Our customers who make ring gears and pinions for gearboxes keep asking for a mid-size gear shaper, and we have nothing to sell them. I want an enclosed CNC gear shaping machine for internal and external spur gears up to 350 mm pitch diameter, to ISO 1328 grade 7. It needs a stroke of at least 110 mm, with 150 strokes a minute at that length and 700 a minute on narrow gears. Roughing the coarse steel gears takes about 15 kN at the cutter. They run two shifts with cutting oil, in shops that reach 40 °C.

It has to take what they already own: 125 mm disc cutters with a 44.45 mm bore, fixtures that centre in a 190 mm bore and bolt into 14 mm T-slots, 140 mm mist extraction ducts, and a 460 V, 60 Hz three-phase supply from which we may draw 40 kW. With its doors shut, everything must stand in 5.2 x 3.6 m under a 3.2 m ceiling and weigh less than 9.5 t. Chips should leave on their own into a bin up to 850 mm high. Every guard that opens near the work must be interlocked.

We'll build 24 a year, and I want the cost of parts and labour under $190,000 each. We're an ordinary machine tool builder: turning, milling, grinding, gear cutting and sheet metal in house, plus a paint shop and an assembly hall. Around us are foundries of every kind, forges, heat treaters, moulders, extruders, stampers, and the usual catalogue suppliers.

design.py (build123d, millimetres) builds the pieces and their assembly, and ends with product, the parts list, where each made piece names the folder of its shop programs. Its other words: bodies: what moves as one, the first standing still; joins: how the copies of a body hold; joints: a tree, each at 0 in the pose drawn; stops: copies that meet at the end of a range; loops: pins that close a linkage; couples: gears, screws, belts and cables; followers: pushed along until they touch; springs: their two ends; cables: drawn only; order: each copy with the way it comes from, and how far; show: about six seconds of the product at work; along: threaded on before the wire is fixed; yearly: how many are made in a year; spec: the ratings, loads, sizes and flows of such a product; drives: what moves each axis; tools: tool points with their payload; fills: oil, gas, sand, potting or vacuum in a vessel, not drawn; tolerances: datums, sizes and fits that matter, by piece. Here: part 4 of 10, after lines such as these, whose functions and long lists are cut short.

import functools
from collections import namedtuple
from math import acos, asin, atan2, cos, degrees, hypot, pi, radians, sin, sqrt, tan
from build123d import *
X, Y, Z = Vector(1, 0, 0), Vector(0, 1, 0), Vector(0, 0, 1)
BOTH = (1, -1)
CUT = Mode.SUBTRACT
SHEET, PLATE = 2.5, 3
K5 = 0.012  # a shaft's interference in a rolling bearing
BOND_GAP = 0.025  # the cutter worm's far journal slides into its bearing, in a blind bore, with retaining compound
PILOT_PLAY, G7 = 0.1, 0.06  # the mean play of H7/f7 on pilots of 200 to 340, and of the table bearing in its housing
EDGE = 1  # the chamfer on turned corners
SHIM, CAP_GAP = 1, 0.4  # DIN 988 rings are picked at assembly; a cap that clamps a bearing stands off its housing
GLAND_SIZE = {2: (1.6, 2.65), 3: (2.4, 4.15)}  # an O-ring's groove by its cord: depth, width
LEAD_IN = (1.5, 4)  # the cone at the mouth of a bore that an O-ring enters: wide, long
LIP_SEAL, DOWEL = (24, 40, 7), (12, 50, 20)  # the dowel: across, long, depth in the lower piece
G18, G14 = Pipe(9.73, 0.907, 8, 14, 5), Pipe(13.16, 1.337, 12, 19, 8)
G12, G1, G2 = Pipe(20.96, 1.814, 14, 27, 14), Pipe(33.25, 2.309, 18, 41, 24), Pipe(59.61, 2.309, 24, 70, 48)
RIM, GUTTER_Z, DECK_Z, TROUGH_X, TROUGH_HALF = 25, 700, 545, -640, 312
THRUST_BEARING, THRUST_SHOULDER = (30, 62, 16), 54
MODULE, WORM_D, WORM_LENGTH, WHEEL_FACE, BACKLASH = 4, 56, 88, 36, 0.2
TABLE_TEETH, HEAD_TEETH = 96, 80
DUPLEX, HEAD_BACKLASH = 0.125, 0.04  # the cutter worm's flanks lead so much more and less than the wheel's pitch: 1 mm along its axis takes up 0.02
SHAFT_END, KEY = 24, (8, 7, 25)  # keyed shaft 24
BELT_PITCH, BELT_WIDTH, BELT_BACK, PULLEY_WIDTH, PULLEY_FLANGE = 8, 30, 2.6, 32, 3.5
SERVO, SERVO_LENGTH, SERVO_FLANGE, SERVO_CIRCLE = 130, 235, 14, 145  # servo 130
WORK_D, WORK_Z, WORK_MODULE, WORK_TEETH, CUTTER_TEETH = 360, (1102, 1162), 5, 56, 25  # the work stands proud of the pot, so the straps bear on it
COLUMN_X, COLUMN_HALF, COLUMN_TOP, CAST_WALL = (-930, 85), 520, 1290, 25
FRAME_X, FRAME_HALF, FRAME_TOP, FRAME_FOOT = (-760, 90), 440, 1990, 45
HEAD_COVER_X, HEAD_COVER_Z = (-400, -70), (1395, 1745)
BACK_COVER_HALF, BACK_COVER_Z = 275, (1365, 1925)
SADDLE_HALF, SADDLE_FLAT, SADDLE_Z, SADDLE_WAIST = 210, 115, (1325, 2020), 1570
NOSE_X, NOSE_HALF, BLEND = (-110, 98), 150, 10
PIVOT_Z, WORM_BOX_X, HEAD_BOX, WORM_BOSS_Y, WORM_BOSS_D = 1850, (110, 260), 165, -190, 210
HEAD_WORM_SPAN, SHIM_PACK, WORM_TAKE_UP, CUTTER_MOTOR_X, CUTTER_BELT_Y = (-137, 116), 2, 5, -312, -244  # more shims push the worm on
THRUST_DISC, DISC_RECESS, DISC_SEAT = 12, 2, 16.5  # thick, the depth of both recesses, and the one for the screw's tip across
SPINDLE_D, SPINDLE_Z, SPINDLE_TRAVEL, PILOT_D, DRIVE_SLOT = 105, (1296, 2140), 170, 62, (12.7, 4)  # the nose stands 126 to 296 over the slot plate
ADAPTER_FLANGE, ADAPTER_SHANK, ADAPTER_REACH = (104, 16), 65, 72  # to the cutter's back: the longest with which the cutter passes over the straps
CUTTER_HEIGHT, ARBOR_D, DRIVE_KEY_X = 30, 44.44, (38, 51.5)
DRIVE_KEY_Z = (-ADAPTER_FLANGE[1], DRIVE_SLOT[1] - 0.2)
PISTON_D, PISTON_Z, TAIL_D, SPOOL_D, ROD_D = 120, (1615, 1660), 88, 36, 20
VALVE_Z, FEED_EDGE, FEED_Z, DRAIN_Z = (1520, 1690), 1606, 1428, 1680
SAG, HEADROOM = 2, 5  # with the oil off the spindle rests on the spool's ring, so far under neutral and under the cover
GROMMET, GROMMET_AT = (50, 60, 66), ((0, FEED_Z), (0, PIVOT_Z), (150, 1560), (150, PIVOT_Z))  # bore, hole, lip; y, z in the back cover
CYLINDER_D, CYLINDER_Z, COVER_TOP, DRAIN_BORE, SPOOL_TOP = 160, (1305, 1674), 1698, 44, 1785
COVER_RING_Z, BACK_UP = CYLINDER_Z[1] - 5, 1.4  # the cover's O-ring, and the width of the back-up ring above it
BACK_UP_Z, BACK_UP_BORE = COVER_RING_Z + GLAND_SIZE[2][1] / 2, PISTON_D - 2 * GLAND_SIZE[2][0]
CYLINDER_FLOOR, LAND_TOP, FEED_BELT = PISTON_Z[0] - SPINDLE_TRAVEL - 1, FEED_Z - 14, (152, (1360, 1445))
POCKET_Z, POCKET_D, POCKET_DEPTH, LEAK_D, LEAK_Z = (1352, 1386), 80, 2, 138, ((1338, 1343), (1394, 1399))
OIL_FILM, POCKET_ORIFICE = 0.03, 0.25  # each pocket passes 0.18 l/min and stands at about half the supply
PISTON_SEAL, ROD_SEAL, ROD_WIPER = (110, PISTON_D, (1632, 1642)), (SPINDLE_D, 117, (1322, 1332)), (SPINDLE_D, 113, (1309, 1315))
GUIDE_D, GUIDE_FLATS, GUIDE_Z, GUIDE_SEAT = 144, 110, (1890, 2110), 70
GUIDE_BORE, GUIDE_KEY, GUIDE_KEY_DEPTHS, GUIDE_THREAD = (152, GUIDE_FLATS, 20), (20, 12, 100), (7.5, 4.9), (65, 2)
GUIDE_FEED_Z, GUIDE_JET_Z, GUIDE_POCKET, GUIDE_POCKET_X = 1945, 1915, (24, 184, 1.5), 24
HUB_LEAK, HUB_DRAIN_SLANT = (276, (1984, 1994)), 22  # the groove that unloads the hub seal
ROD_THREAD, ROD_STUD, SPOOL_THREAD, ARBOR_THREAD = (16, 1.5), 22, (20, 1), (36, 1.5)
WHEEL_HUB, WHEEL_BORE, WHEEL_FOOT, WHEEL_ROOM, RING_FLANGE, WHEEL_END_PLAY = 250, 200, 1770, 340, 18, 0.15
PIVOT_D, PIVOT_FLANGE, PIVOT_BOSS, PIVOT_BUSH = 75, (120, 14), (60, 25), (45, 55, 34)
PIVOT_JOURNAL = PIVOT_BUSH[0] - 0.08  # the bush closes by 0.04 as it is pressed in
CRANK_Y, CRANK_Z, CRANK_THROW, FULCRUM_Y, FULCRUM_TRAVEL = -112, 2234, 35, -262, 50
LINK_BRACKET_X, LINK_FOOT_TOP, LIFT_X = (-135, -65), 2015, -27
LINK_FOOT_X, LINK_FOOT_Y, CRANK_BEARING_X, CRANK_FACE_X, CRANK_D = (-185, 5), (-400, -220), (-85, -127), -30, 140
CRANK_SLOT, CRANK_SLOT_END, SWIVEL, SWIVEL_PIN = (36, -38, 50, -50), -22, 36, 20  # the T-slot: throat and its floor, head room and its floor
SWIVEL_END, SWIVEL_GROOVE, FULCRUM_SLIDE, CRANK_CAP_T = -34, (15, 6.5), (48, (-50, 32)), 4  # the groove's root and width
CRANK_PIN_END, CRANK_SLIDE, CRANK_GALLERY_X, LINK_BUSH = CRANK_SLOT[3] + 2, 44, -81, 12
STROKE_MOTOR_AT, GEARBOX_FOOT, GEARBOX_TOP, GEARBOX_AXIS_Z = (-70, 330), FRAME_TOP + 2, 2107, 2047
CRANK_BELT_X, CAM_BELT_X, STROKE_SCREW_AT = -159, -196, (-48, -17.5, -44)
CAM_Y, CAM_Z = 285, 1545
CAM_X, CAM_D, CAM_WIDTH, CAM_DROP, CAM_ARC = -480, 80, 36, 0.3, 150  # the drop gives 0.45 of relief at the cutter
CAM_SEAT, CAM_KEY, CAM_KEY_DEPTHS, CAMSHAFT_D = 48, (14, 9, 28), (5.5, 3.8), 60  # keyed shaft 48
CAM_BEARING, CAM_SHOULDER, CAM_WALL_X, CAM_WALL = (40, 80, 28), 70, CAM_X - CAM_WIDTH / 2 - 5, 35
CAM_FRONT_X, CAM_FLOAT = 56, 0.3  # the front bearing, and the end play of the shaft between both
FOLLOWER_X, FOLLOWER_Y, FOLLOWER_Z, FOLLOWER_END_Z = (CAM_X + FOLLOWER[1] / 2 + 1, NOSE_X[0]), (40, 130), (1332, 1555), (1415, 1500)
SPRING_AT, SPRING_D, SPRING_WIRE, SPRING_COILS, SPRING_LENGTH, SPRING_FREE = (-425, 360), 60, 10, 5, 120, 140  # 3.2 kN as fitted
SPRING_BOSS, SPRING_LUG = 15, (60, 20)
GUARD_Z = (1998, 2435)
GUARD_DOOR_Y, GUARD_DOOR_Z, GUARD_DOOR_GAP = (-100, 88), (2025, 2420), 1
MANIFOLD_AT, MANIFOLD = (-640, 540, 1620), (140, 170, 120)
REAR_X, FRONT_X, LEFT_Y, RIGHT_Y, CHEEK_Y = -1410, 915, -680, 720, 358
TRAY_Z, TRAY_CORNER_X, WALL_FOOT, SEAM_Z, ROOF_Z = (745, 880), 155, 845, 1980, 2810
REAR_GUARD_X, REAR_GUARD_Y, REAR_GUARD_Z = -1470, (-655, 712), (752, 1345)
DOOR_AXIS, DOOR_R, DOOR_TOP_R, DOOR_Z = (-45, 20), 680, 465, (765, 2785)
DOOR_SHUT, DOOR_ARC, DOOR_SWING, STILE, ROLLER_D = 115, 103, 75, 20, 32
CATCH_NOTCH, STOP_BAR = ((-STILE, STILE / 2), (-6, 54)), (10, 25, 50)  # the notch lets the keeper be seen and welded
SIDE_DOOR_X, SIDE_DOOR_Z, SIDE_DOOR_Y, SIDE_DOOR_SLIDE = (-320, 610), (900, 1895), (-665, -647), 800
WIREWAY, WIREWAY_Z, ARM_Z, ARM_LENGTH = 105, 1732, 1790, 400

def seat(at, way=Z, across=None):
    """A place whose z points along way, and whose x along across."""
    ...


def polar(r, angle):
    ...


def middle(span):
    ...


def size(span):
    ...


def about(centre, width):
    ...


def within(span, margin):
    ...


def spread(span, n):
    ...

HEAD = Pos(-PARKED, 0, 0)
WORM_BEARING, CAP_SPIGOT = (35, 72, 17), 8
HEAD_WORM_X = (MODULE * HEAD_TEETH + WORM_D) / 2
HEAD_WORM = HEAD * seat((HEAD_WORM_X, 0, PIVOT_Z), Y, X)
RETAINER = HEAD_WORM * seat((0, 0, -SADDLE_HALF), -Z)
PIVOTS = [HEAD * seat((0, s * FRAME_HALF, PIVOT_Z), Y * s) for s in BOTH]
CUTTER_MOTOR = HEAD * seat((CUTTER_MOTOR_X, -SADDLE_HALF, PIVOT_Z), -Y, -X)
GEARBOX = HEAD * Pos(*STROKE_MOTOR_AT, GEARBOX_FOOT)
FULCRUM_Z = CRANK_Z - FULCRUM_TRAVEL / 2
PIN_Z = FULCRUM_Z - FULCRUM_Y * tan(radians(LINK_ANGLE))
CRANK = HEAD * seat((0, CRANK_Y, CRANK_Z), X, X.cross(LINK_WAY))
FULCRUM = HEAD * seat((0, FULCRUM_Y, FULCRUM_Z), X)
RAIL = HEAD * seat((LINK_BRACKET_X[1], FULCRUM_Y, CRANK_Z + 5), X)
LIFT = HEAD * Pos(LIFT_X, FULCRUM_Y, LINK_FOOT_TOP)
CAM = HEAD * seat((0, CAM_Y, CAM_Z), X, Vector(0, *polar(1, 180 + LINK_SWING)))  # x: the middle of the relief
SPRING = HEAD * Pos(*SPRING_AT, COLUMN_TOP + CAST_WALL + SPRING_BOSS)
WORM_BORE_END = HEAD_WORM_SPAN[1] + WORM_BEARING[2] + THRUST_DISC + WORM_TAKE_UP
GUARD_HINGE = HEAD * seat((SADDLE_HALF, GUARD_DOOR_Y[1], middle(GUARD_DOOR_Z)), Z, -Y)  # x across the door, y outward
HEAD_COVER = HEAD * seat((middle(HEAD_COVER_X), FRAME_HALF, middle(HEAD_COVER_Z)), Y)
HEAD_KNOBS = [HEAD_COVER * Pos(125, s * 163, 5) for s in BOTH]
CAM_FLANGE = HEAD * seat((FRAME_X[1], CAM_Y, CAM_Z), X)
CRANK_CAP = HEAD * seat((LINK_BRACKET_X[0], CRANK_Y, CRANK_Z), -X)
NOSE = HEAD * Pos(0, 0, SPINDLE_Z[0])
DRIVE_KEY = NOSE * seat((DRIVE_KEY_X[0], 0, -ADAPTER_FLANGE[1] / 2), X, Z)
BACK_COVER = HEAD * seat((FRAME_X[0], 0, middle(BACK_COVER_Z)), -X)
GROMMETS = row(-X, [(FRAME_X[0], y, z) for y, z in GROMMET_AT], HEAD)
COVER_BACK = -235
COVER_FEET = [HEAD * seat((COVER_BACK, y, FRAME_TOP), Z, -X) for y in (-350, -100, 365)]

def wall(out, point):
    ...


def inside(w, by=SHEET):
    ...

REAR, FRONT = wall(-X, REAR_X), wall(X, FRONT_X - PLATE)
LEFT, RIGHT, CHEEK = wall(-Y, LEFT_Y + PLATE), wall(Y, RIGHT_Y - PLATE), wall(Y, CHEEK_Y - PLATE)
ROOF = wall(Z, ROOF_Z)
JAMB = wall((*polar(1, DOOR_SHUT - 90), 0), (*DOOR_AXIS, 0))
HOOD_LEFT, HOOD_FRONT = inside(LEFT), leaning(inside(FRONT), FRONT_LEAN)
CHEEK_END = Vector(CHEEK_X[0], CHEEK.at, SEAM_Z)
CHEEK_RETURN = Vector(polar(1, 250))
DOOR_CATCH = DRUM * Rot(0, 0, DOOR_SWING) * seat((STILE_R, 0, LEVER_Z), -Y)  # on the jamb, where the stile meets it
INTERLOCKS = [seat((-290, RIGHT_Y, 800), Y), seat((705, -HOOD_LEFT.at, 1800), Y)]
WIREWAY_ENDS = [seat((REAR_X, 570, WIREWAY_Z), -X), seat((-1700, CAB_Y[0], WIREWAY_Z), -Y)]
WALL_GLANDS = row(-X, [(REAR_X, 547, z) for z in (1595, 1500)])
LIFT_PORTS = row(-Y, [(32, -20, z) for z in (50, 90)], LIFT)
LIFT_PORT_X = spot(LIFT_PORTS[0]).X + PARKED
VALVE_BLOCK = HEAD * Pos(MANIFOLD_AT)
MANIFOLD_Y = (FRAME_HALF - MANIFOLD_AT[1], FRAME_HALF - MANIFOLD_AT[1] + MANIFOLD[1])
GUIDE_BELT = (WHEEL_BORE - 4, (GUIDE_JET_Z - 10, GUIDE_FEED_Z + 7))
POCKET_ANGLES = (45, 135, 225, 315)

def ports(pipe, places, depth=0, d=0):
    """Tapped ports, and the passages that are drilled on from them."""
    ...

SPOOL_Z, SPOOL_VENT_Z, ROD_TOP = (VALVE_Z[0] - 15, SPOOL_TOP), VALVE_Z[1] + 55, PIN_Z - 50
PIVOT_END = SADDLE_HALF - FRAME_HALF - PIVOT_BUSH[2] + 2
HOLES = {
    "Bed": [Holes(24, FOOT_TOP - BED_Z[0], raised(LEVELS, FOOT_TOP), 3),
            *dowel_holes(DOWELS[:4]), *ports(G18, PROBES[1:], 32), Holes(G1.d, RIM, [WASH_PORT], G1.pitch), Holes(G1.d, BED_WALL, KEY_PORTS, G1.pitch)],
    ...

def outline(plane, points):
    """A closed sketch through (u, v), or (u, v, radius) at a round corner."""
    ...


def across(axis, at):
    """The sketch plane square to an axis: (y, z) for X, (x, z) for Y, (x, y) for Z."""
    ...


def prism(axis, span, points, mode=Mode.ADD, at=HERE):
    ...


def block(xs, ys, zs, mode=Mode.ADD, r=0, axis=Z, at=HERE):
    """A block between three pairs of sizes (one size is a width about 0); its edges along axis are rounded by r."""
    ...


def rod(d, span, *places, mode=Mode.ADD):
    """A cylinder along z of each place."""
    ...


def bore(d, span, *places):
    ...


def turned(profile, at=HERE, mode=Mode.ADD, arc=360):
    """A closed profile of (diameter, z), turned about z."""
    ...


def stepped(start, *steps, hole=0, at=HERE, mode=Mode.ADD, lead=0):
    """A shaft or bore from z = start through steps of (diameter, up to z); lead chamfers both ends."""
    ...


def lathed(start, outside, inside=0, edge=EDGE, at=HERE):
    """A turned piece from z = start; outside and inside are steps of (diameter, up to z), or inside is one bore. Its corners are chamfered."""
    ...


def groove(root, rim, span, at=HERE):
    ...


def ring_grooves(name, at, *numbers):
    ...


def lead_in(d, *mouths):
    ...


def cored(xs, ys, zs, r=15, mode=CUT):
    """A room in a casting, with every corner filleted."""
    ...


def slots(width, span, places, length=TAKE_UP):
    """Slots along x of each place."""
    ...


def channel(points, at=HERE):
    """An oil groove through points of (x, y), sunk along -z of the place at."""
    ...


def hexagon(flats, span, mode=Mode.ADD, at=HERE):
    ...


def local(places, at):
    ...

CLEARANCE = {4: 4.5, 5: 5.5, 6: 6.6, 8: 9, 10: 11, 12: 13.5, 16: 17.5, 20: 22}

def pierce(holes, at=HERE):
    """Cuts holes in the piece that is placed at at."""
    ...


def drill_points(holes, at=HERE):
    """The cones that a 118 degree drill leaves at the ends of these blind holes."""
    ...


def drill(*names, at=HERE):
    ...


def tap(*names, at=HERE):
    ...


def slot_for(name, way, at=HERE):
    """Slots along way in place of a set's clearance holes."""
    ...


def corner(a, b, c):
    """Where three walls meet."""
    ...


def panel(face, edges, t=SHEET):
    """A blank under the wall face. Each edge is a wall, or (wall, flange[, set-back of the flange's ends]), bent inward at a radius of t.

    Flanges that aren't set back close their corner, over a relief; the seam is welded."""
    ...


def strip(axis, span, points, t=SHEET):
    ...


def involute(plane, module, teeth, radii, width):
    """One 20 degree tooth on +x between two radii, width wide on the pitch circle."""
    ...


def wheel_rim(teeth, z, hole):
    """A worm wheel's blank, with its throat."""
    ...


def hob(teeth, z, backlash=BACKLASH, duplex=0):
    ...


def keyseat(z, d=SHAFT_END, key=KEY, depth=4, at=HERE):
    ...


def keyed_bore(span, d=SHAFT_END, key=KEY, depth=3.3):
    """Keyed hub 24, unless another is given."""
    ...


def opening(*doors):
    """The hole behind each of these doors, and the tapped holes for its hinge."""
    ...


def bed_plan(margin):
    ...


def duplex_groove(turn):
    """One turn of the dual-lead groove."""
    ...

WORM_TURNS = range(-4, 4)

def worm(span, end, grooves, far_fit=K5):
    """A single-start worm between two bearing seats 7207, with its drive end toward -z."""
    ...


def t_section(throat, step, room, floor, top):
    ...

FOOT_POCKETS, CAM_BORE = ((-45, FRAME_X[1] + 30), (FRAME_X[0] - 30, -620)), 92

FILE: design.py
def head_frame_casting():
    front, rear, inner = FRAME_X[1], FRAME_X[0], FRAME_HALF - CAST_WALL
    floor, ceiling = COLUMN_TOP + CAST_WALL, FRAME_TOP - CAST_WALL
    yoke = [(NOSE_HALF + 3, 1510), (335, 1800), (335, FRAME_TOP)]
    with BuildPart() as frame:
        block(FRAME_X, 2 * FRAME_HALF, (COLUMN_TOP, FRAME_TOP), r=20)
        fillet(frame.edges().group_by(Axis.Z)[-1], 12)
        # The pocket for the saddle, and the room behind it
        block((-SADDLE_HALF - 8, front), 2 * SADDLE_HALF + 6, (SADDLE_WAIST - 5, FRAME_TOP), CUT)
        block((-140, front), 2 * NOSE_HALF + 6, (COLUMN_TOP, SADDLE_WAIST), CUT)
        prism(X, (front - 45, front), yoke + [(-y, z) for y, z in yoke[::-1]], CUT)
        block((rear + CAST_WALL, -105), 2 * inner, (1505, ceiling), CUT, 15)
        block((rear + CAST_WALL, -105), 720, (floor, 1505), CUT, 15)
        block((FOOT_POCKETS[1][1] + CAST_WALL, -105), 2 * inner, (floor, 1505), CUT, 15)
        for s, cheek in ((1, 238), (-1, 295)):
            for xs in FOOT_POCKETS:
                block(xs, (s * 385, s * 470), (COLUMN_TOP + FRAME_FOOT, 1480), CUT, 15)
            # Each horn is cored out under and behind its pivot's boss.
            prism(Y, (s * cheek, s * inner), [(-140, 1700), (front - 70, 1700), (front - 70, PIVOT_Z - 55, 15), (-55, PIVOT_Z - 55, 30), (-55, ceiling, 15), (-140, ceiling)], CUT)
            block((-140, front - 70), (s * 238, s * inner), (1505, 1750), CUT)
            block((-140, front - 30), (s * 180, s * 360), (floor, 1505), CUT, 15)
            rod(64, (ceiling - 20, ceiling), Pos(-690, s * 385, 0))  # a boss for the lifting eye
        block((-140, front), (CUTTER_BELT_Y - 26, -SADDLE_HALF), about(PIVOT_Z, 150), CUT)
        block(about(CAM_BELT_X, 50), about(STROKE_MOTOR_AT[1], 130), (ceiling - 5, FRAME_TOP), CUT, 15)
        prism(X, (CAM_WALL_X - CAM_WALL, CAM_WALL_X), [(CAM_Y - 65, floor), (inner + 5, floor), (inner + 5, ceiling), (inner - 70, ceiling), (CAM_Y - 65, CAM_Z + 65, 60)])
        stepped(-SPRING_BOSS, (SPRING_D + 10, 0), (SPRING_D - 2 * SPRING_WIRE - 3, 10), at=HEAD.inverse() * SPRING)  # the seat of the back-off spring
        block((rear, rear + CAST_WALL), 2 * BACK_COVER_HALF - 50, within(BACK_COVER_Z, 25), CUT, 30, X)
        block(within(HEAD_COVER_X, 25), (350, FRAME_HALF), within(HEAD_COVER_Z, 25), CUT, 25, Y)
    return frame.part


FRAME_SCREWS = ("Head cover screw", "Back cover screw", "Pivot screw", "Cam flange screw", "Stroke motor screw", "Link bracket screw",
                "Cover foot screw", "Tower screw", "Manifold screw", "Distributor screw")

def make_head_frame():
    casting = head_frame_casting()
    with BuildPart() as frame:
        add(casting)
        stepped(CAM_WALL_X - CAM_WALL, (CAM_SHOULDER, CAM_WALL_X - CAM_BEARING[2]), (CAM_BEARING[1], CAM_WALL_X), (CAM_BORE, FRAME_X[1]),
                at=HEAD.inverse() * CAM, mode=CUT)  # housing seat 22208
        bore(PIVOT_D, (-FRAME_HALF + SADDLE_HALF, 0), *local(PIVOTS, HEAD))
        pierce(HOLES["Head frame"], HEAD)
        drill("Frame screw", at=HEAD)
        tap(*FRAME_SCREWS, at=HEAD)
    return frame.part


def make_head_cover():
    with BuildPart() as cover:
        block(size(HEAD_COVER_X), size(HEAD_COVER_Z), (0, 5), r=20)
        bore(CLEARANCE[8], (-5, 0), *local(HEAD_KNOBS, HEAD_COVER))
        drill("Head cover screw", at=HEAD_COVER)
    return cover.part


def make_back_cover():
    with BuildPart() as cover:
        block(2 * BACK_COVER_HALF, size(BACK_COVER_Z), (0, PLATE), r=20)
        bore(GROMMET[1], (0, PLATE), *local(GROMMETS, BACK_COVER))
        bore(100, (0, PLATE), Pos(0, middle(BACK_COVER_Z) - DRAIN_Z, 0))
        drill("Back cover screw", at=BACK_COVER)
    return cover.part


def make_pivot_shaft():
    with BuildPart() as shaft:
        lathed(PIVOT_END, [(PIVOT_JOURNAL, SADDLE_HALF - FRAME_HALF + SHIM + 0.03), (PIVOT_D - 0.02, 0), PIVOT_FLANGE, PIVOT_BOSS])
        groove(PIVOT_D - 4, PIVOT_D, about(-20, 8))
        pierce(HOLES["Pivot shaft"], PIVOTS[0])
        drill("Pivot screw", at=PIVOTS[0])
        tap("Pivot cap screw", at=PIVOTS[0])
    return shaft.part


def make_pivot_bush():
    with BuildPart() as bush:
        lathed(-PIVOT_BUSH[2], [(PIVOT_BUSH[1] + 0.05, 0)], PIVOT_BUSH[0])
        groove(PIVOT_BUSH[0] + 2, PIVOT_BUSH[0] - 1, about(-16, 5))
    return bush.part


def make_pivot_cap():
    with BuildPart() as cap:
        lathed(0.5, [(136, 30)], [(PIVOT_FLANGE[0] + 1, PIVOT_BOSS[1]), (0, 30)], 2)
        drill("Pivot cap screw", at=PIVOTS[0])
    return cap.part


# ================================================================ Saddle and cutter spindle
def octagon(margin=0):
    half, flat = SADDLE_HALF - margin, SADDLE_FLAT - margin * tan(radians(22.5))
    return [(flat, -half), (half, -flat), (half, flat), (flat, half), (-flat, half), (-half, flat), (-half, -flat), (-flat, -half)]


GALLERY_FLOOR, WHEEL_LEDGE = 1640, PIVOT_Z - WHEEL_FACE / 2


def saddle_casting():
    with BuildPart() as saddle:
        prism(Z, (SADDLE_WAIST, GUARD_Z[0]), [(*p, 2 * BLEND) for p in octagon()])
        prism(Z, (GUARD_Z[0], SADDLE_Z[1]), [(*p, 6) for p in octagon(SHEET)])
        chin = NOSE_X[1] + 20
        prism(Y, about(0, 2 * SADDLE_HALF), [(chin, SADDLE_WAIST), (chin + 100, SADDLE_WAIST), (chin + 100, SADDLE_WAIST + 100 * tan(radians(60)))], CUT)
        block(NOSE_X, 2 * NOSE_HALF, (SADDLE_Z[0], SADDLE_WAIST), r=BLEND)
        cored(WORM_BOX_X, (WORM_BOSS_Y, HEAD_BOX), (PIVOT_Z - 65, PIVOT_Z + 100), BLEND, Mode.ADD)
        rod(WORM_BOSS_D, WORM_BOX_X, seat((0, WORM_BOSS_Y, PIVOT_Z), X))
        block(WORM_BOX_X, (-SADDLE_HALF - 100, -SADDLE_HALF), about(PIVOT_Z, WORM_BOSS_D), CUT)
        turned([(0, GALLERY_FLOOR), (260, GALLERY_FLOOR, 20), (WHEEL_ROOM, 1720, 20), (WHEEL_ROOM, 1750, 10), (WHEEL_HUB, WHEEL_FOOT), (0, WHEEL_FOOT)],
               Rot(0, 0, 45), CUT)  # the drain gallery
    return saddle.part


SADDLE_SCREWS = ("Cylinder screw", "Wheel ring screw", "Head cap screw", "Motor plate screw", "Pulley cover screw", "Follower screw", "Guard screw", "Worm thrust screw")
# The bores are relieved where the O-rings pass a port.
PORT_RELIEFS = [[(d - 2, low - LEAD_IN[1]), (d, low - LEAD_IN[1]), (d + 2 * LEAD_IN[0], low), (d + 2 * LEAD_IN[0], high), (d, high + LEAD_IN[1]), (d - 2, high + LEAD_IN[1])]
                for d, (low, high) in ((CYLINDER_D, about(FEED_Z, G1.bore + 2)), (WHEEL_ROOM, about(GUIDE_FEED_Z, 7)))]


def make_saddle():
    casting = saddle_casting()
    with BuildPart() as saddle:
        add(casting)
        # The cylinder's seat, and the journal and thrust face of the worm wheel
        stepped(SADDLE_Z[0], (CYLINDER_D, DRAIN_Z), (WHEEL_HUB, WHEEL_LEDGE), (WHEEL_ROOM, SADDLE_Z[1]), at=Rot(0, 0, 45), mode=CUT)
        groove(300, WHEEL_ROOM, (WHEEL_LEDGE - 5, WHEEL_LEDGE), Rot(0, 0, 45))
        stepped(-SADDLE_HALF, (WORM_BEARING[1], WORM_BORE_END), at=HEAD.inverse() * HEAD_WORM, mode=CUT)  # housing seat 7207
        lead_in(WORM_BEARING[1], HEAD.inverse() * RETAINER)
        lead_in(CYLINDER_D, seat((0, 0, SADDLE_Z[0]), -Z))
        lead_in(WHEEL_ROOM, Pos(0, 0, SADDLE_Z[1]))
        for profile in PORT_RELIEFS:
            turned(profile, Rot(0, 0, 45), CUT)
        bore(PIVOT_BUSH[1], (-PIVOT_BUSH[2], 0), *[seat((0, s * SADDLE_HALF, PIVOT_Z), Y * s) for s in BOTH])
        pierce(HOLES["Saddle"], HEAD)
        tap(*SADDLE_SCREWS, at=HEAD)
    return saddle.part


def make_stroke_cylinder():
    with BuildPart() as cylinder:
        lathed(CYLINDER_Z[0], [(195, SADDLE_Z[0]), (CYLINDER_D - 0.03, CYLINDER_Z[1])])
        stepped(CYLINDER_Z[0], (SPINDLE_D + 2 * OIL_FILM, LAND_TOP), (SPINDLE_D + 8, CYLINDER_FLOOR), (PISTON_D, CYLINDER_Z[1]), mode=CUT)
        chamfer(cylinder.edges().group_by(Axis.Z)[-1].sort_by(SortBy.RADIUS)[0], EDGE)
        groove(FEED_BELT[0], CYLINDER_D, FEED_BELT[1])
        for _, d, span in (ROD_SEAL, ROD_WIPER):
            bore(d, within(span, -0.1))
        # Four hydrostatic pockets centre the spindle; the grooves either side drain them, and unload the rod seal.
        bore(POCKET_D, POCKET_Z, *[Pos(*polar((SPINDLE_D - POCKET_D) / 2 + POCKET_DEPTH, a)) for a in POCKET_ANGLES])
        for span in LEAK_Z:
            bore(LEAK_D, span)
        ring_grooves("Cylinder O ring", HEAD)
        pierce(HOLES["Stroke cylinder"], HEAD)
        drill("Cylinder screw", at=HEAD)
        tap("Cylinder cover screw", at=HEAD)
    return cylinder.part


def make_cylinder_cover():
    with BuildPart() as cover:
        lathed(PISTON_Z[1] + HEADROOM, [(PISTON_D - 0.03, CYLINDER_Z[1]), (CYLINDER_D - 1, COVER_TOP)], [(TAIL_D + 14, PISTON_Z[1] + 16), (TAIL_D, COVER_TOP)])
        ring_grooves("Cover O ring", HEAD, 1)
        groove(BACK_UP_BORE, PISTON_D + 1, (COVER_RING_Z, BACK_UP_Z + BACK_UP))
        pierce(HOLES["Cylinder cover"], HEAD)
        drill("Cylinder cover screw", at=HEAD)
    return cover.part


def make_cutter_spindle():
    (nose, top), (thread_d, pitch) = SPINDLE_Z, GUIDE_THREAD
    with BuildPart() as spindle:
        lathed(nose, [(SPINDLE_D, PISTON_Z[0]), (PISTON_D - 0.05, PISTON_Z[1]), (TAIL_D - 0.04, GUIDE_Z[0]), (GUIDE_SEAT - 0.02, GUIDE_Z[1] - 6),
                      (thread_d - 1.5 * pitch, GUIDE_Z[1] - 1), (thread_d, top)])
        # Pilot 62 H6 for the adapter, the valve bore with its sharp ends, and the drain passage
        stepped(nose, (PILOT_D, VALVE_Z[0]), (SPOOL_D, VALVE_Z[1]), (DRAIN_BORE, top), mode=CUT)
        chamfer(spindle.edges().group_by(Axis.Z)[-1].sort_by(SortBy.RADIUS)[0], EDGE)
        lead = nose + DRIVE_SLOT[1] + 3
        turned([(0, nose), (PILOT_D + 4, nose), (PILOT_D, lead), (0, lead)], mode=CUT)  # it leads the adapter's O-ring past the drive slot
        pierce(HOLES["Cutter spindle"], HEAD)
        groove(PISTON_SEAL[0], PISTON_D, within(PISTON_SEAL[2], -0.1))
        block((0, SPINDLE_D), DRIVE_SLOT[0], (nose, nose + DRIVE_SLOT[1]), CUT)
        keyseat(middle(GUIDE_Z), GUIDE_SEAT, GUIDE_KEY, GUIDE_KEY_DEPTHS[0])
        tap("Adapter screw", at=HEAD)
    return spindle.part


def make_spool_rod():
    d, neck = ROD_THREAD[0], ROD_THREAD[0] - 1.5 * ROD_THREAD[1]
    with BuildPart() as bar:
        lathed(SPOOL_TOP - ROD_STUD, [(d, SPOOL_TOP - 4), (neck, SPOOL_TOP), (ROD_D, ROD_TOP), (neck, ROD_TOP + 4), (d, ROD_TOP + ROD_STUD)])
        for s in BOTH:
            block((s * 8.5, s * ROD_D), ROD_D, (ROD_TOP - 24, ROD_TOP - 8), CUT)  # spanner flats
    return bar.part


def make_spool():
    land = SPOOL_D - 0.03
    with BuildPart() as spool:  # the metering edges of both lands stay sharp
        stepped(SPOOL_Z[0], (SPOOL_THREAD[0], VALVE_Z[0]), (land, FEED_EDGE + SAG), (24, VALVE_Z[1] + SAG), (land, VALVE_Z[1] + 45), (28, SPOOL_TOP), lead=EDGE)
        pierce(HOLES["Spool"], HEAD)
    return spool.part


def make_spool_ring():
    with BuildPart() as washer:
        lathed(-5, [(44, 0)], SPOOL_THREAD[0] + 0.25, 0.5)
    return washer.part


def make_rod_bush():
    depth, width = GLAND_SIZE[3]
    with BuildPart() as bush:
        lathed(-40, [(DRAIN_BORE + 0.05, 0), (52, 5)], ROD_D + 0.05)
        bore(ROD_D + 2 * depth, about(-4, width))
    return bush.part


def make_moving_guide():
    length, (width, run, depth) = size(GUIDE_Z), GUIDE_POCKET
    with BuildPart() as guide:  # straight, for spur teeth; each flat floats on two pockets, which take the cutting torque either way
        lathed(0, [(GUIDE_D, length)], GUIDE_SEAT)
        block(GUIDE_D + 2, GUIDE_FLATS - 0.05, (0, length), Mode.INTERSECT)
        for s in BOTH:
            for x in (-GUIDE_POCKET_X, GUIDE_POCKET_X):
                block(about(x, width), (s * (GUIDE_FLATS / 2 - depth), s * GUIDE_D), about(length / 2, run), CUT, 8, Y)
        block((0, GUIDE_SEAT / 2 + GUIDE_KEY_DEPTHS[1]), GUIDE_KEY[0], (0, length), CUT)
    return guide.part


def make_outer_guide():
    body = WHEEL_BORE - 2
    with BuildPart() as guide:
        lathed(GUIDE_Z[0] - SPINDLE_TRAVEL, [(body, WHEEL_FOOT), (WHEEL_BORE - PILOT_PLAY, SADDLE_Z[1]), (WHEEL_HUB - 4, SADDLE_Z[1] + RING_FLANGE), (body, GUIDE_Z[1])])
        block(*GUIDE_BORE[:2], (SADDLE_Z[0], GUIDE_Z[1]), CUT, GUIDE_BORE[2])
        groove(GUIDE_BELT[0], WHEEL_BORE, GUIDE_BELT[1])
        ring_grooves("Guide O ring", HEAD)
        pierce(HOLES["Outer guide"], HEAD)
        drill("Outer guide screw", at=HEAD)
    return guide.part


def make_cutter_wheel():
    journal = WHEEL_HUB - 0.08
    with BuildPart() as wheel:
        lathed(WHEEL_FOOT, [(journal, SADDLE_Z[1])], WHEEL_BORE)
        wheel_rim(HEAD_TEETH, PIVOT_Z, WHEEL_BORE)
        pierce(HOLES["Cutter wheel"], HEAD)
        tap("Outer guide screw", at=HEAD)
        hob(HEAD_TEETH, PIVOT_Z, HEAD_BACKLASH, DUPLEX)
    return wheel.part


HUB_SEAL = (WHEEL_HUB, WHEEL_HUB + 10, (2000, 2008))


def make_wheel_ring():
    with BuildPart() as keep:  # the wheel's upper journal and thrust face; its grooves pass oil to the turning guide
        lathed(PIVOT_Z + WHEEL_FACE / 2 + WHEEL_END_PLAY, [(296, GUIDE_FEED_Z - 22), (WHEEL_ROOM - PILOT_PLAY, SADDLE_Z[1]), (400, SADDLE_Z[1] + RING_FLANGE)],
               [(WHEEL_HUB + 6, GUIDE_FEED_Z - 25), (WHEEL_HUB, SADDLE_Z[1] + RING_FLANGE)])
        groove(WHEEL_ROOM - 6, WHEEL_ROOM, about(GUIDE_FEED_Z, 8))
        bore(WHEEL_HUB + 6, about(GUIDE_FEED_Z, 8))
        bore(*HUB_LEAK)  # it drains into the worm's bath
        bore(HUB_SEAL[1], within(HUB_SEAL[2], -0.1))
        ring_grooves("Wheel O ring", HEAD)
        pierce(HOLES["Wheel ring"], HEAD)
        drill("Wheel ring screw", at=HEAD)
    return keep.part


def make_cutter_worm():
    grooves = [duplex_groove(k) for k in WORM_TURNS]
    with BuildPart() as shaft:
        worm(HEAD_WORM_SPAN, PULLEY_WIDTH / 2 - CUTTER_BELT_Y, grooves, -BOND_GAP)
        keyseat(CUTTER_BELT_Y)
    return shaft.part


def make_worm_retainer():
    with BuildPart() as retainer:
        lathed(WORM_BEARING[2] + SHIM_PACK - HEAD_WORM_SPAN[0] - SADDLE_HALF, [(WORM_BEARING[1] - 0.05, 0), (100, 10)], [(61, 0), (34, 10 - LIP_SEAL[2]), (LIP_SEAL[1], 10)])
        groove(WORM_BEARING[1] - 4, WORM_BEARING[1], about(-30, 10))
        ring_grooves("Cap O ring", RETAINER, 3)
        pierce(HOLES["Worm retainer"], RETAINER)
        drill("Head cap screw", at=RETAINER)
    return retainer.part


def make_thrust_disc():
    with BuildPart() as disc:  # under a screw's tip: one holds the cutter worm against its shim pack, one loads the back-off spring
        lathed(0, [(WORM_BEARING[1] - 0.1, THRUST_DISC)], [(SPRING_D + 1, DISC_RECESS), (0, THRUST_DISC)], 0.5)
        bore(DISC_SEAT, (THRUST_DISC - DISC_RECESS, THRUST_DISC))
    return disc.part


def make_cutter_motor_plate():
    with BuildPart() as plate:
        block((CUTTER_MOTOR_X - 70, -48), (-SADDLE_HALF - 12, -SADDLE_HALF), about(PIVOT_Z, 140), r=10, axis=Y)
        bore(110, (0, 12), *local([CUTTER_MOTOR], HEAD))  # servo 130 input
        slot_for("Motor plate screw", X, HEAD)
        tap("Cutter motor screw", at=HEAD)
    return plate.part


PULLEY_JOINT = Plane(seat((0, -SADDLE_HALF + 5, PIVOT_Z), -Y))  # as cast; the draft runs from here
PULLEY_HALF = 58
PULLEY_ROOM = [(WORM_BOX_X[0] - 20, -PULLEY_HALF), *[(HEAD_WORM_X + PULLEY_HALF, s * PULLEY_HALF, 20) for s in (-1, 1)], (WORM_BOX_X[0] - 20, PULLEY_HALF)]


def pulley_cover_body():
    with BuildPart() as body:
        rod(WORM_BOSS_D, WORM_BOX_X, seat((0, WORM_BOSS_Y, PIVOT_Z), X))
        extrude(outline(PULLEY_JOINT, [(WORM_BOX_X[k], s * WORM_BOSS_D) for k, s in ((0, -1), (1, -1), (1, 1), (0, 1))]), WORM_BOSS_D, taper=1.2, mode=Mode.INTERSECT)
    return body.part


def pulley_cover_room():
    with BuildPart() as room:
        extrude(outline(PULLEY_JOINT, PULLEY_ROOM), 62, taper=2)
        fillet(room.edges().group_by(Axis.Y)[0], 4)
    return room.part


def make_pulley_cover():
    body, room = pulley_cover_body(), pulley_cover_room()
    with BuildPart() as cover:
        add(body)
        add(room, mode=CUT)
        split(bisect_by=across(Y, -SADDLE_HALF))
        drill("Pulley cover screw", at=HEAD)
    return cover.part


def make_drive_key():
    with BuildPart() as key:
        block(tuple(z + ADAPTER_FLANGE[1] / 2 for z in DRIVE_KEY_Z), DRIVE_SLOT[0] - 0.02, (0, size(DRIVE_KEY_X)), r=0.5)
        drill("Drive key screw", at=DRIVE_KEY)
    return key.part


def make_cutter_adapter():
    (d, pitch), (flange, thickness), back = ARBOR_THREAD, ADAPTER_FLANGE, -ADAPTER_REACH
    with BuildPart() as adapter:  # pilot 62, arbor 44.45; the key lies in the flange's rim
        lathed(back - 27, [(d, back - 14), (d - 1.5 * pitch, back - 10), (ARBOR_D, back), (ADAPTER_SHANK, -thickness), (flange, 0), (PILOT_D - 0.01, 30)])
        block((DRIVE_KEY_X[0], SPINDLE_D), DRIVE_SLOT[0], (-thickness, 0), CUT)
        ring_grooves("Adapter O ring", NOSE)
        drill("Adapter screw", at=NOSE)
        tap("Drive key screw", at=NOSE)
    return adapter.part


def make_shaper_cutter():
    pitch = WORK_MODULE * CUTTER_TEETH / 2
    root, tip, width = pitch - 1.25 * WORK_MODULE, pitch + 1.25 * WORK_MODULE, pi * WORK_MODULE / 2
    with BuildPart() as tooth:  # relieved 6 degrees at the tip and 2 on the flanks
        loft([involute(across(Z, z), WORK_MODULE, CUTTER_TEETH, (root - 1, tip - z * tan(radians(6))), width - 2 * z * tan(radians(2))) for z in (0, 24)], ruled=True)
    with BuildPart() as cutter:
        rod(2 * root, (0, CUTTER_HEIGHT))
        with PolarLocations(0, CUTTER_TEETH):
            add(tooth.part)
        turned([(0, -1), (2 * tip + 23, -1), (80, 2.5), (80, 18), (44.45, 18), (44.45, CUTTER_HEIGHT), (0, CUTTER_HEIGHT)], mode=CUT)  # 5 degrees of rake
    return cutter.part


CUTTER_NUT = (50, 15, 5)  # across flats, high, its flange: a 50 socket, 72 outside, enters the cutter's recess


def make_cutter_nut():
    flats, height, flange = CUTTER_NUT
    with BuildPart() as nut:
        lathed(-height, [(56, 0)], ARBOR_THREAD[0])
        hexagon(flats, (-height, 0), Mode.INTERSECT)
        stepped(-flange, (68, 0), hole=ARBOR_THREAD[0], lead=EDGE)
    return nut.part


def guard_plan():
    return [(32, -SADDLE_HALF), *octagon()[:4], (-SADDLE_FLAT - 20, SADDLE_HALF)]


def make_guide_guard():
    with BuildPart() as guard:
        strip(Z, (GUARD_Z[0], GUARD_Z[1] - SHEET), guard_plan())
        block(about(SADDLE_HALF, 4 * SHEET), GUARD_DOOR_Y, GUARD_DOOR_Z, CUT, 4, X)
        drill("Guard screw", at=HEAD)
    return guard.part


def make_guard_door():
    with BuildPart() as door:  # the crank's throw is set through it
        block(within((0, size(GUARD_DOOR_Y)), GUARD_DOOR_GAP), (-SHEET, 0), size(GUARD_DOOR_Z) - 2 * GUARD_DOOR_GAP, r=3, axis=Y)
        pierce(HOLES["Guard door"], GUARD_HINGE)
    return door.part


def make_guard_door_stop():
    with BuildPart() as ledge:  # behind the door's free edge
        block(about(size(GUARD_DOOR_Y), 20), (-2 * SHEET, -SHEET), size(GUARD_DOOR_Z) - 95, r=3, axis=Y)
    return ledge.part


def make_guide_guard_lid():
    with BuildPart() as lid:
        prism(Z, (-SHEET, 0), [(*p, 5) for p in guard_plan()[1:]] + [(guard_plan()[-1][0], -SADDLE_HALF, 5)])
    return lid.part


# ================================================================ Stroke linkage and back-off
def link_bracket_casting():
    with BuildPart() as bracket:
        block(LINK_FOOT_X, LINK_FOOT_Y, (FRAME_TOP, LINK_FOOT_TOP), r=12)
        prism(X, LINK_BRACKET_X, [(-390, LINK_FOOT_TOP), (-225, LINK_FOOT_TOP), (-225, CRANK_Z - 110, 30), (CRANK_Y + 55, CRANK_Z - 50, 30),
                                  (CRANK_Y + 55, CRANK_Z + 55, 30), (-225, CRANK_Z + 100), (-310, CRANK_Z + 100, 20)])
        prism(X, (LINK_BRACKET_X[0], LINK_BRACKET_X[1] - 30), [(-358, LINK_FOOT_TOP + 30, 15), (-250, LINK_FOOT_TOP + 30, 15), (-250, CRANK_Z - 90, 30),
                                                               (-185, CRANK_Z - 68, 15), (-185, CRANK_Z + 65, 15), (-295, CRANK_Z + 75, 15)], CUT)
    return bracket.part


def make_crank_cap():
    with BuildPart() as cap:
        lathed(LINK_BRACKET_X[0] - CRANK_BEARING_X[1], [(THRUST_BEARING[1] - 0.05, 0), (106, CRANK_CAP_T)], 53, 0.5)
        drill("Crank cap screw", at=CRANK_CAP)
    return cap.part


def make_inner_spacer():
    with BuildPart() as spacer:
        lathed(CRANK_BEARING_X[1] + THRUST_BEARING[2], [(38, CRANK_BEARING_X[0])], THRUST_BEARING[0] + 0.2, 0.5)
    return spacer.part


def make_outer_spacer():
    with BuildPart() as spacer:
        lathed(CRANK_BEARING_X[1] + THRUST_BEARING[2], [(THRUST_BEARING[1] - 0.2, CRANK_BEARING_X[0])], THRUST_SHOULDER, 0.5)
    return spacer.part


def make_gearbox_shim():
    with BuildPart() as shim:  # its thickness sets the cam belt's tension
        block(SERVO, SERVO, (FRAME_TOP - GEARBOX_FOOT, 0), r=10)
        drill("Stroke motor screw", at=GEARBOX)
    return shim.part


def make_link_bracket():
    casting = link_bracket_casting()
    with BuildPart() as bracket:
        add(casting)
        stepped(LINK_BRACKET_X[0], (THRUST_BEARING[1], CRANK_BEARING_X[0] + THRUST_BEARING[2]), (THRUST_SHOULDER, LINK_BRACKET_X[1]),
                at=HEAD.inverse() * CRANK, mode=CUT)  # housing seat 7206
        slot_for("Link bracket screw", Y, HEAD)
        tap("Rail screw", "Crank cap screw", at=HEAD)
        pierce(HOLES["Link bracket"], HEAD)
    return bracket.part


TICK = (1, 0.3)
TICKS = {"Crankshaft": ([seat((x, -CRANK_SLOT[0] / 2 - 5, CRANK_FACE_X), Z, Y) for x in range(0, CRANK_THROW + 1, 5)], 6),
         "Crank slide": ([seat((CRANK_THROW, 2.5 - CRANK_SLOT[0] / 2, -SWIVEL / 2 - 1), Z, Y)], 3),
         "Timing dial": ([Rot(0, 0, 30 * k) * Pos(23, 0, 130) for k in range(12)], 5),
         "Cam flange": ([seat((0, 43, 10), Z, Y)], 6)}


def ticks(piece):
    slots(TICK[0], (-TICK[1], 0), *TICKS[piece])


def make_crankshaft():
    (throat, step, room, floor), d = CRANK_SLOT, THRUST_BEARING[0]
    with BuildPart() as shaft:
        lathed(CRANK_BELT_X - PULLEY_WIDTH / 2, [(SHAFT_END, CRANK_BELT_X + PULLEY_WIDTH / 2), (d, CRANK_BEARING_X[1]), (d - 2.3, CRANK_BEARING_X[1] + 3.15),
                                                 (d + K5, CRANK_BEARING_X[0] + THRUST_BEARING[2]), (38, -62), (CRANK_D, CRANK_FACE_X)])
        block((CRANK_SLOT_END - 13, CRANK_D), throat, (floor, CRANK_FACE_X), CUT, 13)
        block((CRANK_SLOT_END - 20, CRANK_D), room, (floor, step), CUT, 20)
        ticks("Crankshaft")
        keyseat(CRANK_BELT_X)
        pierce(HOLES["Crankshaft"], CRANK)
        drill_points(HOLES["Crankshaft"][2], CRANK)
        drill("Stroke screw", at=CRANK)
        tap("Crank slide grub", "Stroke screw keeper", "Crank stop screw", at=CRANK)
    return shaft.part


SLIDE_GROOVE = [(x, 0) for x in about(CRANK_THROW, CRANK_THROW)]


def make_crank_slide():
    (throat, step, room, floor), play, top = CRANK_SLOT, 0.03, -SWIVEL / 2 - 1
    with BuildPart() as slide:
        prism(X, about(CRANK_THROW, CRANK_SLIDE), t_section(throat - 2 * play, step - 0.12, room - 2 * play, floor, top))
        pierce(HOLES["Crank slide"])
        channel(SLIDE_GROOVE, seat((0, 0, floor), -Z))
        ticks("Crank slide")
    return slide.part


def swivel(name, end):
    lathed(end, [(SWIVEL_PIN - 0.04, -SWIVEL / 2 - 0.95), (26, -SWIVEL / 2), (48, SWIVEL / 2)])
    block(SWIVEL, SWIVEL, (end, SWIVEL), Mode.INTERSECT)
    pierce(HOLES[name])


def make_swivel():
    with BuildPart() as fulcrum:
        swivel("Swivel", SWIVEL_END)
        groove(SWIVEL_GROOVE[0], SWIVEL_PIN, about(LIFT_X, SWIVEL_GROOVE[1]))
    return fulcrum.part


def make_crank_swivel():
    with BuildPart() as pin:
        swivel("Crank swivel", CRANK_PIN_END)
    return pin.part


LINK_X, LINK_EYE = (-12, 312), (12, 36)  # the eye is so thick, up to that x


def make_link():
    with BuildPart() as link:
        lathed(LINK_X[0], [(ROD_D, LINK_X[1])], at=seat((0, 0, 0), X))
        for s in BOTH:
            block((LINK_X[0], LINK_EYE[1]), ROD_D, (s * LINK_EYE[0] / 2, s * ROD_D), CUT)
        pierce(HOLES["Link"])
    return link.part


def make_rod_block():
    with BuildPart() as clevis:
        block(32, 30, (ROD_TOP - PIN_Z, 16))
        block(LINK_EYE[0] + 0.1, 30, (-20, 16), CUT)
        pierce(HOLES["Rod block"])
    return clevis.part


def make_fulcrum_slide():
    with BuildPart() as slide:
        block(*FULCRUM_SLIDE, about(LIFT_X, 16), r=4)  # square block 20 table
        pierce(HOLES["Fulcrum slide"], FULCRUM)
        drill("Fulcrum screw", at=FULCRUM)
        tap("Swivel screw", at=FULCRUM)
    return slide.part


def rail_section(play):
    half = [(10 + play, 0), (10 + play, 6), (7 + play, 9), (7 + play, 11), (10 + play, 14), (10 + play, 17.5 + play)]
    return half + [(-x, z) for x, z in half[::-1]]


def make_fulcrum_rail():
    with BuildPart() as rail:  # rail 20
        prism(Y, about(0, 160), rail_section(0))
        drill("Rail screw", at=RAIL)
    return rail.part


def make_fulcrum_block():
    with BuildPart() as carriage:  # square block 20
        block(44, 72, (LINK_BRACKET_X[1] + 4.6, LINK_BRACKET_X[1] + 30))
        prism(Y, about(0, 72), rail_section(0.05), CUT, Pos(0, 0, LINK_BRACKET_X[1]))
        tap("Fulcrum screw", at=FULCRUM)
    return carriage.part


def make_lift_cylinder():
    with BuildPart() as case:
        block(40, 78, (0, 12), r=4)
        block(40, 40, (12, 120), r=4)
        block((16, 44), 40, (30, 110), r=2)  # the lock valve
        stepped(25, (25, 45 + FULCRUM_TRAVEL), (12.1, 120), mode=CUT)
        pierce(ports(G18, LIFT_PORTS), LIFT)
        drill("Lift screw", at=LIFT)
    return case.part


LIFT_SHOULDER = FULCRUM_Z + FULCRUM_SLIDE[1][0] - LINK_FOOT_TOP


def make_lift_rod():
    with BuildPart() as piston:
        stepped(25, (24.9, 45), (12, LIFT_SHOULDER), (8, LIFT_SHOULDER + 14))
    return piston.part


def make_camshaft():
    d, _, width = CAM_BEARING
    with BuildPart() as shaft:
        lathed(CAM_WALL_X - width, [(d + K5, CAM_WALL_X + 1), (CAM_SEAT + 0.03, CAM_X + CAM_WIDTH / 2), (CAMSHAFT_D, CAM_BELT_X - PULLEY_WIDTH / 2),
                                    (CAM_SEAT, CAM_BELT_X + PULLEY_WIDTH / 2), (CAM_SEAT - 1, CAM_FRONT_X), (d + K5, CAM_FRONT_X + width), (SHAFT_END, 122)], edge=0.5)
        for x in (CAM_BELT_X, CAM_X):
            keyseat(x, CAM_SEAT, CAM_KEY, CAM_KEY_DEPTHS[0])
    return shaft.part


def cam_radius(angle):
    """The round dwell holds the saddle in the cut; one harmonic wave lets it back during the return, and lands it at rest."""
    return CAM_D / 2 - (CAM_DROP * cos(pi * angle / CAM_ARC) ** 2 if abs(angle) < CAM_ARC / 2 else 0)


def make_back_off_cam():
    wave = [polar(cam_radius(a), a) for a in spread(about(0, CAM_ARC), 31)]
    with BuildPart() as cam:
        with BuildSketch():
            with BuildLine():
                Spline(*wave, tangents=[polar(1, 90 + a) for a in about(0, CAM_ARC)])
                ThreePointArc(wave[-1], (-CAM_D / 2, 0), wave[0])
            make_face()
        extrude(amount=CAM_WIDTH / 2, both=True)
        rod(62, (CAM_WALL_X - CAM_X, 0))
        keyed_bore((CAM_WALL_X - CAM_X, CAM_WIDTH / 2), CAM_SEAT, CAM_KEY, CAM_KEY_DEPTHS[1])
    return cam.part


def make_cam_flange():
    back = CAM_FRONT_X - FRAME_X[1]
    with BuildPart() as flange:  # housing seat 22208
        lathed(back, [(CAM_BORE - 0.04, 0), (122, 10)], [(CAM_BEARING[1], back + CAM_BEARING[2] + CAM_FLOAT), (CAM_SHOULDER, -3), (34, 10 - LIP_SEAL[2]), (LIP_SEAL[1], 10)])
        ticks("Cam flange")
        drill("Cam flange screw", at=CAM_FLANGE)
    return flange.part


def make_timing_dial():
    with BuildPart() as dial:
        lathed(101, [(76, 106), (56, 130)], [(SHAFT_END, 122), (0, 130)])
        ticks("Timing dial")
        tap("Camshaft grub", at=CAM)
    return dial.part

def follower_arm_casting():
    (end, root), (chin, top), (near, far) = FOLLOWER_X, FOLLOWER_END_Z, about(CAM_Y, 70)
    with BuildPart() as arm:  # a deep beam from the back of the saddle's nose to under the cam
        prism(Z, FOLLOWER_Z, [(root, FOLLOWER_Y[0]), (root, FOLLOWER_Y[1]), (root - 15, FOLLOWER_Y[1], 15), (end + 75, far, 30), (end, far), (end, near),
                              (end + 40, near, 30), (root - 15, FOLLOWER_Y[0], 15)])
        prism(Y, (0, FRAME_HALF), [(root, FOLLOWER_Z[0]), (root, FOLLOWER_Z[1]), (root - 15, FOLLOWER_Z[1]), (end + 95, top, 60), (end, top), (end, chin),
                                   (end + 15, chin), (root - 15, FOLLOWER_Z[0])], Mode.INTERSECT)
        block(about(SPRING_AT[0], SPRING_LUG[0]), (CAM_Y, SPRING_AT[1] + SPRING_LUG[0] / 2), (top - SPRING_LUG[1], top), r=20)
    return arm.part


def make_follower_arm():
    casting = follower_arm_casting()
    with BuildPart() as arm:
        add(casting)
        pierce(HOLES["Follower arm"], HEAD)
        drill("Follower screw", at=HEAD)
    return arm.part


def make_back_off_spring():
    with BuildPart() as spring:
        stepped(0, (SPRING_D, SPRING_LENGTH), hole=SPRING_D - 2 * SPRING_WIRE)
    return spring.part


def cover_plan():
    return [(-137.5, SADDLE_HALF + 4), (-137.5, 400), (COVER_BACK, 400), (COVER_BACK, -406), (28, -406), (28, -SADDLE_HALF - 4)]


def make_linkage_cover():
    with BuildPart() as cover:
        strip(Z, (FRAME_TOP, GUARD_Z[1] - SHEET), cover_plan()[1:])
        block(about(LIFT_PORT_X, 20), about(cover_plan()[3][1], 10), about(FRAME_TOP, 320), CUT, 8, Y)  # it lifts off over the lines
    return cover.part


def make_linkage_cover_side():
    (x, near), (_, far) = cover_plan()[:2]
    with BuildPart() as side:
        block((x - SHEET, x), (near, far - SHEET), (FRAME_TOP, GUARD_Z[1] - SHEET))
        block(about(x, 10), about(STROKE_MOTOR_AT[1], 40), (FRAME_TOP - 30, GEARBOX_AXIS_Z + 22), CUT, 15, X)
    return side.part


def make_linkage_cover_lid():
    with BuildPart() as lid:
        prism(Z, (-SHEET, 0), [(*p, 5) for p in cover_plan()[1:]] + [(cover_plan()[0][0], -SADDLE_HALF - 4)])
    return lid.part


def make_angle_foot():
    with BuildPart() as foot:
        strip(Y, (-20, 20), [(0, 35), (0, 0), (35, 0)], PLATE)
        drill("Cover foot screw", at=COVER_FEET[0])
    return foot.part


def make_manifold():
    with BuildPart() as manifold:
        block(MANIFOLD[0], MANIFOLD_Y, (-MANIFOLD[2], 0))
        pierce(HOLES["Manifold"], VALVE_BLOCK)
        drill("Manifold screw", at=VALVE_BLOCK)
        tap("Lift valve screw", at=VALVE_BLOCK)
    return manifold.part


# ================================================================ Enclosure
def make_splash_tray():
    rim = size(TRAY_Z)
    slant = wall((RIGHT_Y - CHEEK_Y, FRONT_X - TRAY_CORNER_X, 0), (FRONT_X, CHEEK_Y, 0))
    back = REAR_X + SHEET
    with BuildPart() as tray:
        panel(wall(-Z, TRAY_Z[0]), [wall(-X, back), (wall(-Y, LEFT_Y), rim), (wall(X, FRONT_X), rim), (slant, rim), (wall(Y, RIGHT_Y), rim)], PLATE)
        prism(Y, (LEFT_Y, LEFT_Y + PLATE), [(back, TRAY_Z[1]), (back + 190, TRAY_Z[1]), (back + 92, 980), (back, 980)])
        hole = bed_plan(RIM)
        prism(Z, TRAY_Z, [(REAR_X, hole[0][1]), *hole[1:5], (REAR_X, hole[5][1])], CUT)
        drill("Tray screw", "Left wall screw", "Right wall screw", "Front wall screw", "Work interlock screw")
        block((-23, 34), 28, (-PLATE, 0), CUT, 2, at=INTERLOCKS[0])  # the guard lock's head passes
        tap("Wash pipe screw")
    return tray.part


def make_left_wall():
    with BuildPart() as side:
        block((REAR_X, FRONT.at), (-LEFT.at, -HOOD_LEFT.at), (WALL_FOOT, SEAM_Z))
        block(within(SIDE_DOOR_X, 25), about(LEFT_Y, 20), within(SIDE_DOOR_Z, 22), CUT, 3, Y)
        opening("inspection door")
        drill("Corner screw", "Hood screw", "Side interlock screw")
        slot_for("Door rail screw", X)  # the nylon rails grow with heat and damp
        tap("Left wall screw", "Air set screw")
    return side.part


def make_right_wall():
    post = corner(RIGHT, JAMB, ROOF)
    with BuildPart() as side:
        strip(Z, (WALL_FOOT, SEAM_Z), [Vector(DOOR_AXIS) + Vector(polar(DOOR_R - 22, DOOR_SHUT)), post, (REAR_X, RIGHT.at)])
        block(*CATCH_NOTCH, 4 * SHEET, CUT, 4, at=DOOR_CATCH)
        drill("Corner screw", "Hood screw")
        tap("Right wall screw")
    return side.part


def make_front_wall():
    with BuildPart() as front:
        strip(Z, (WALL_FOOT, SEAM_Z), [(FRONT.at - 45, -HOOD_LEFT.at), (FRONT.at, -HOOD_LEFT.at), (FRONT.at, CHEEK.at), CHEEK_END, CHEEK_END + CHEEK_RETURN * 100])
        opening("front door")
        drill("Hood screw")
        tap("Corner screw", "Front wall screw")
    return front.part


def make_rear_wall():
    with BuildPart() as rear:
        panel(REAR, [wall(-Z, TRAY_Z[0]), (inside(LEFT), 45, 10), wall(Z, SEAM_Z), (inside(RIGHT), 45, 10)])
        block(about(REAR_X, 10), within(REAR_GUARD_Y, 35), within(REAR_GUARD_Z, 35), CUT, 10, X)
        block(WIREWAY - 15, WIREWAY - 15, 10, CUT, 5, at=WIREWAY_ENDS[0])
        opening("rear door left", "rear door right")
        bore(32.5, (-5, 0), *WALL_GLANDS)
        drill("Hood screw")
        tap("Corner screw", "Wireway screw")
    return rear.part
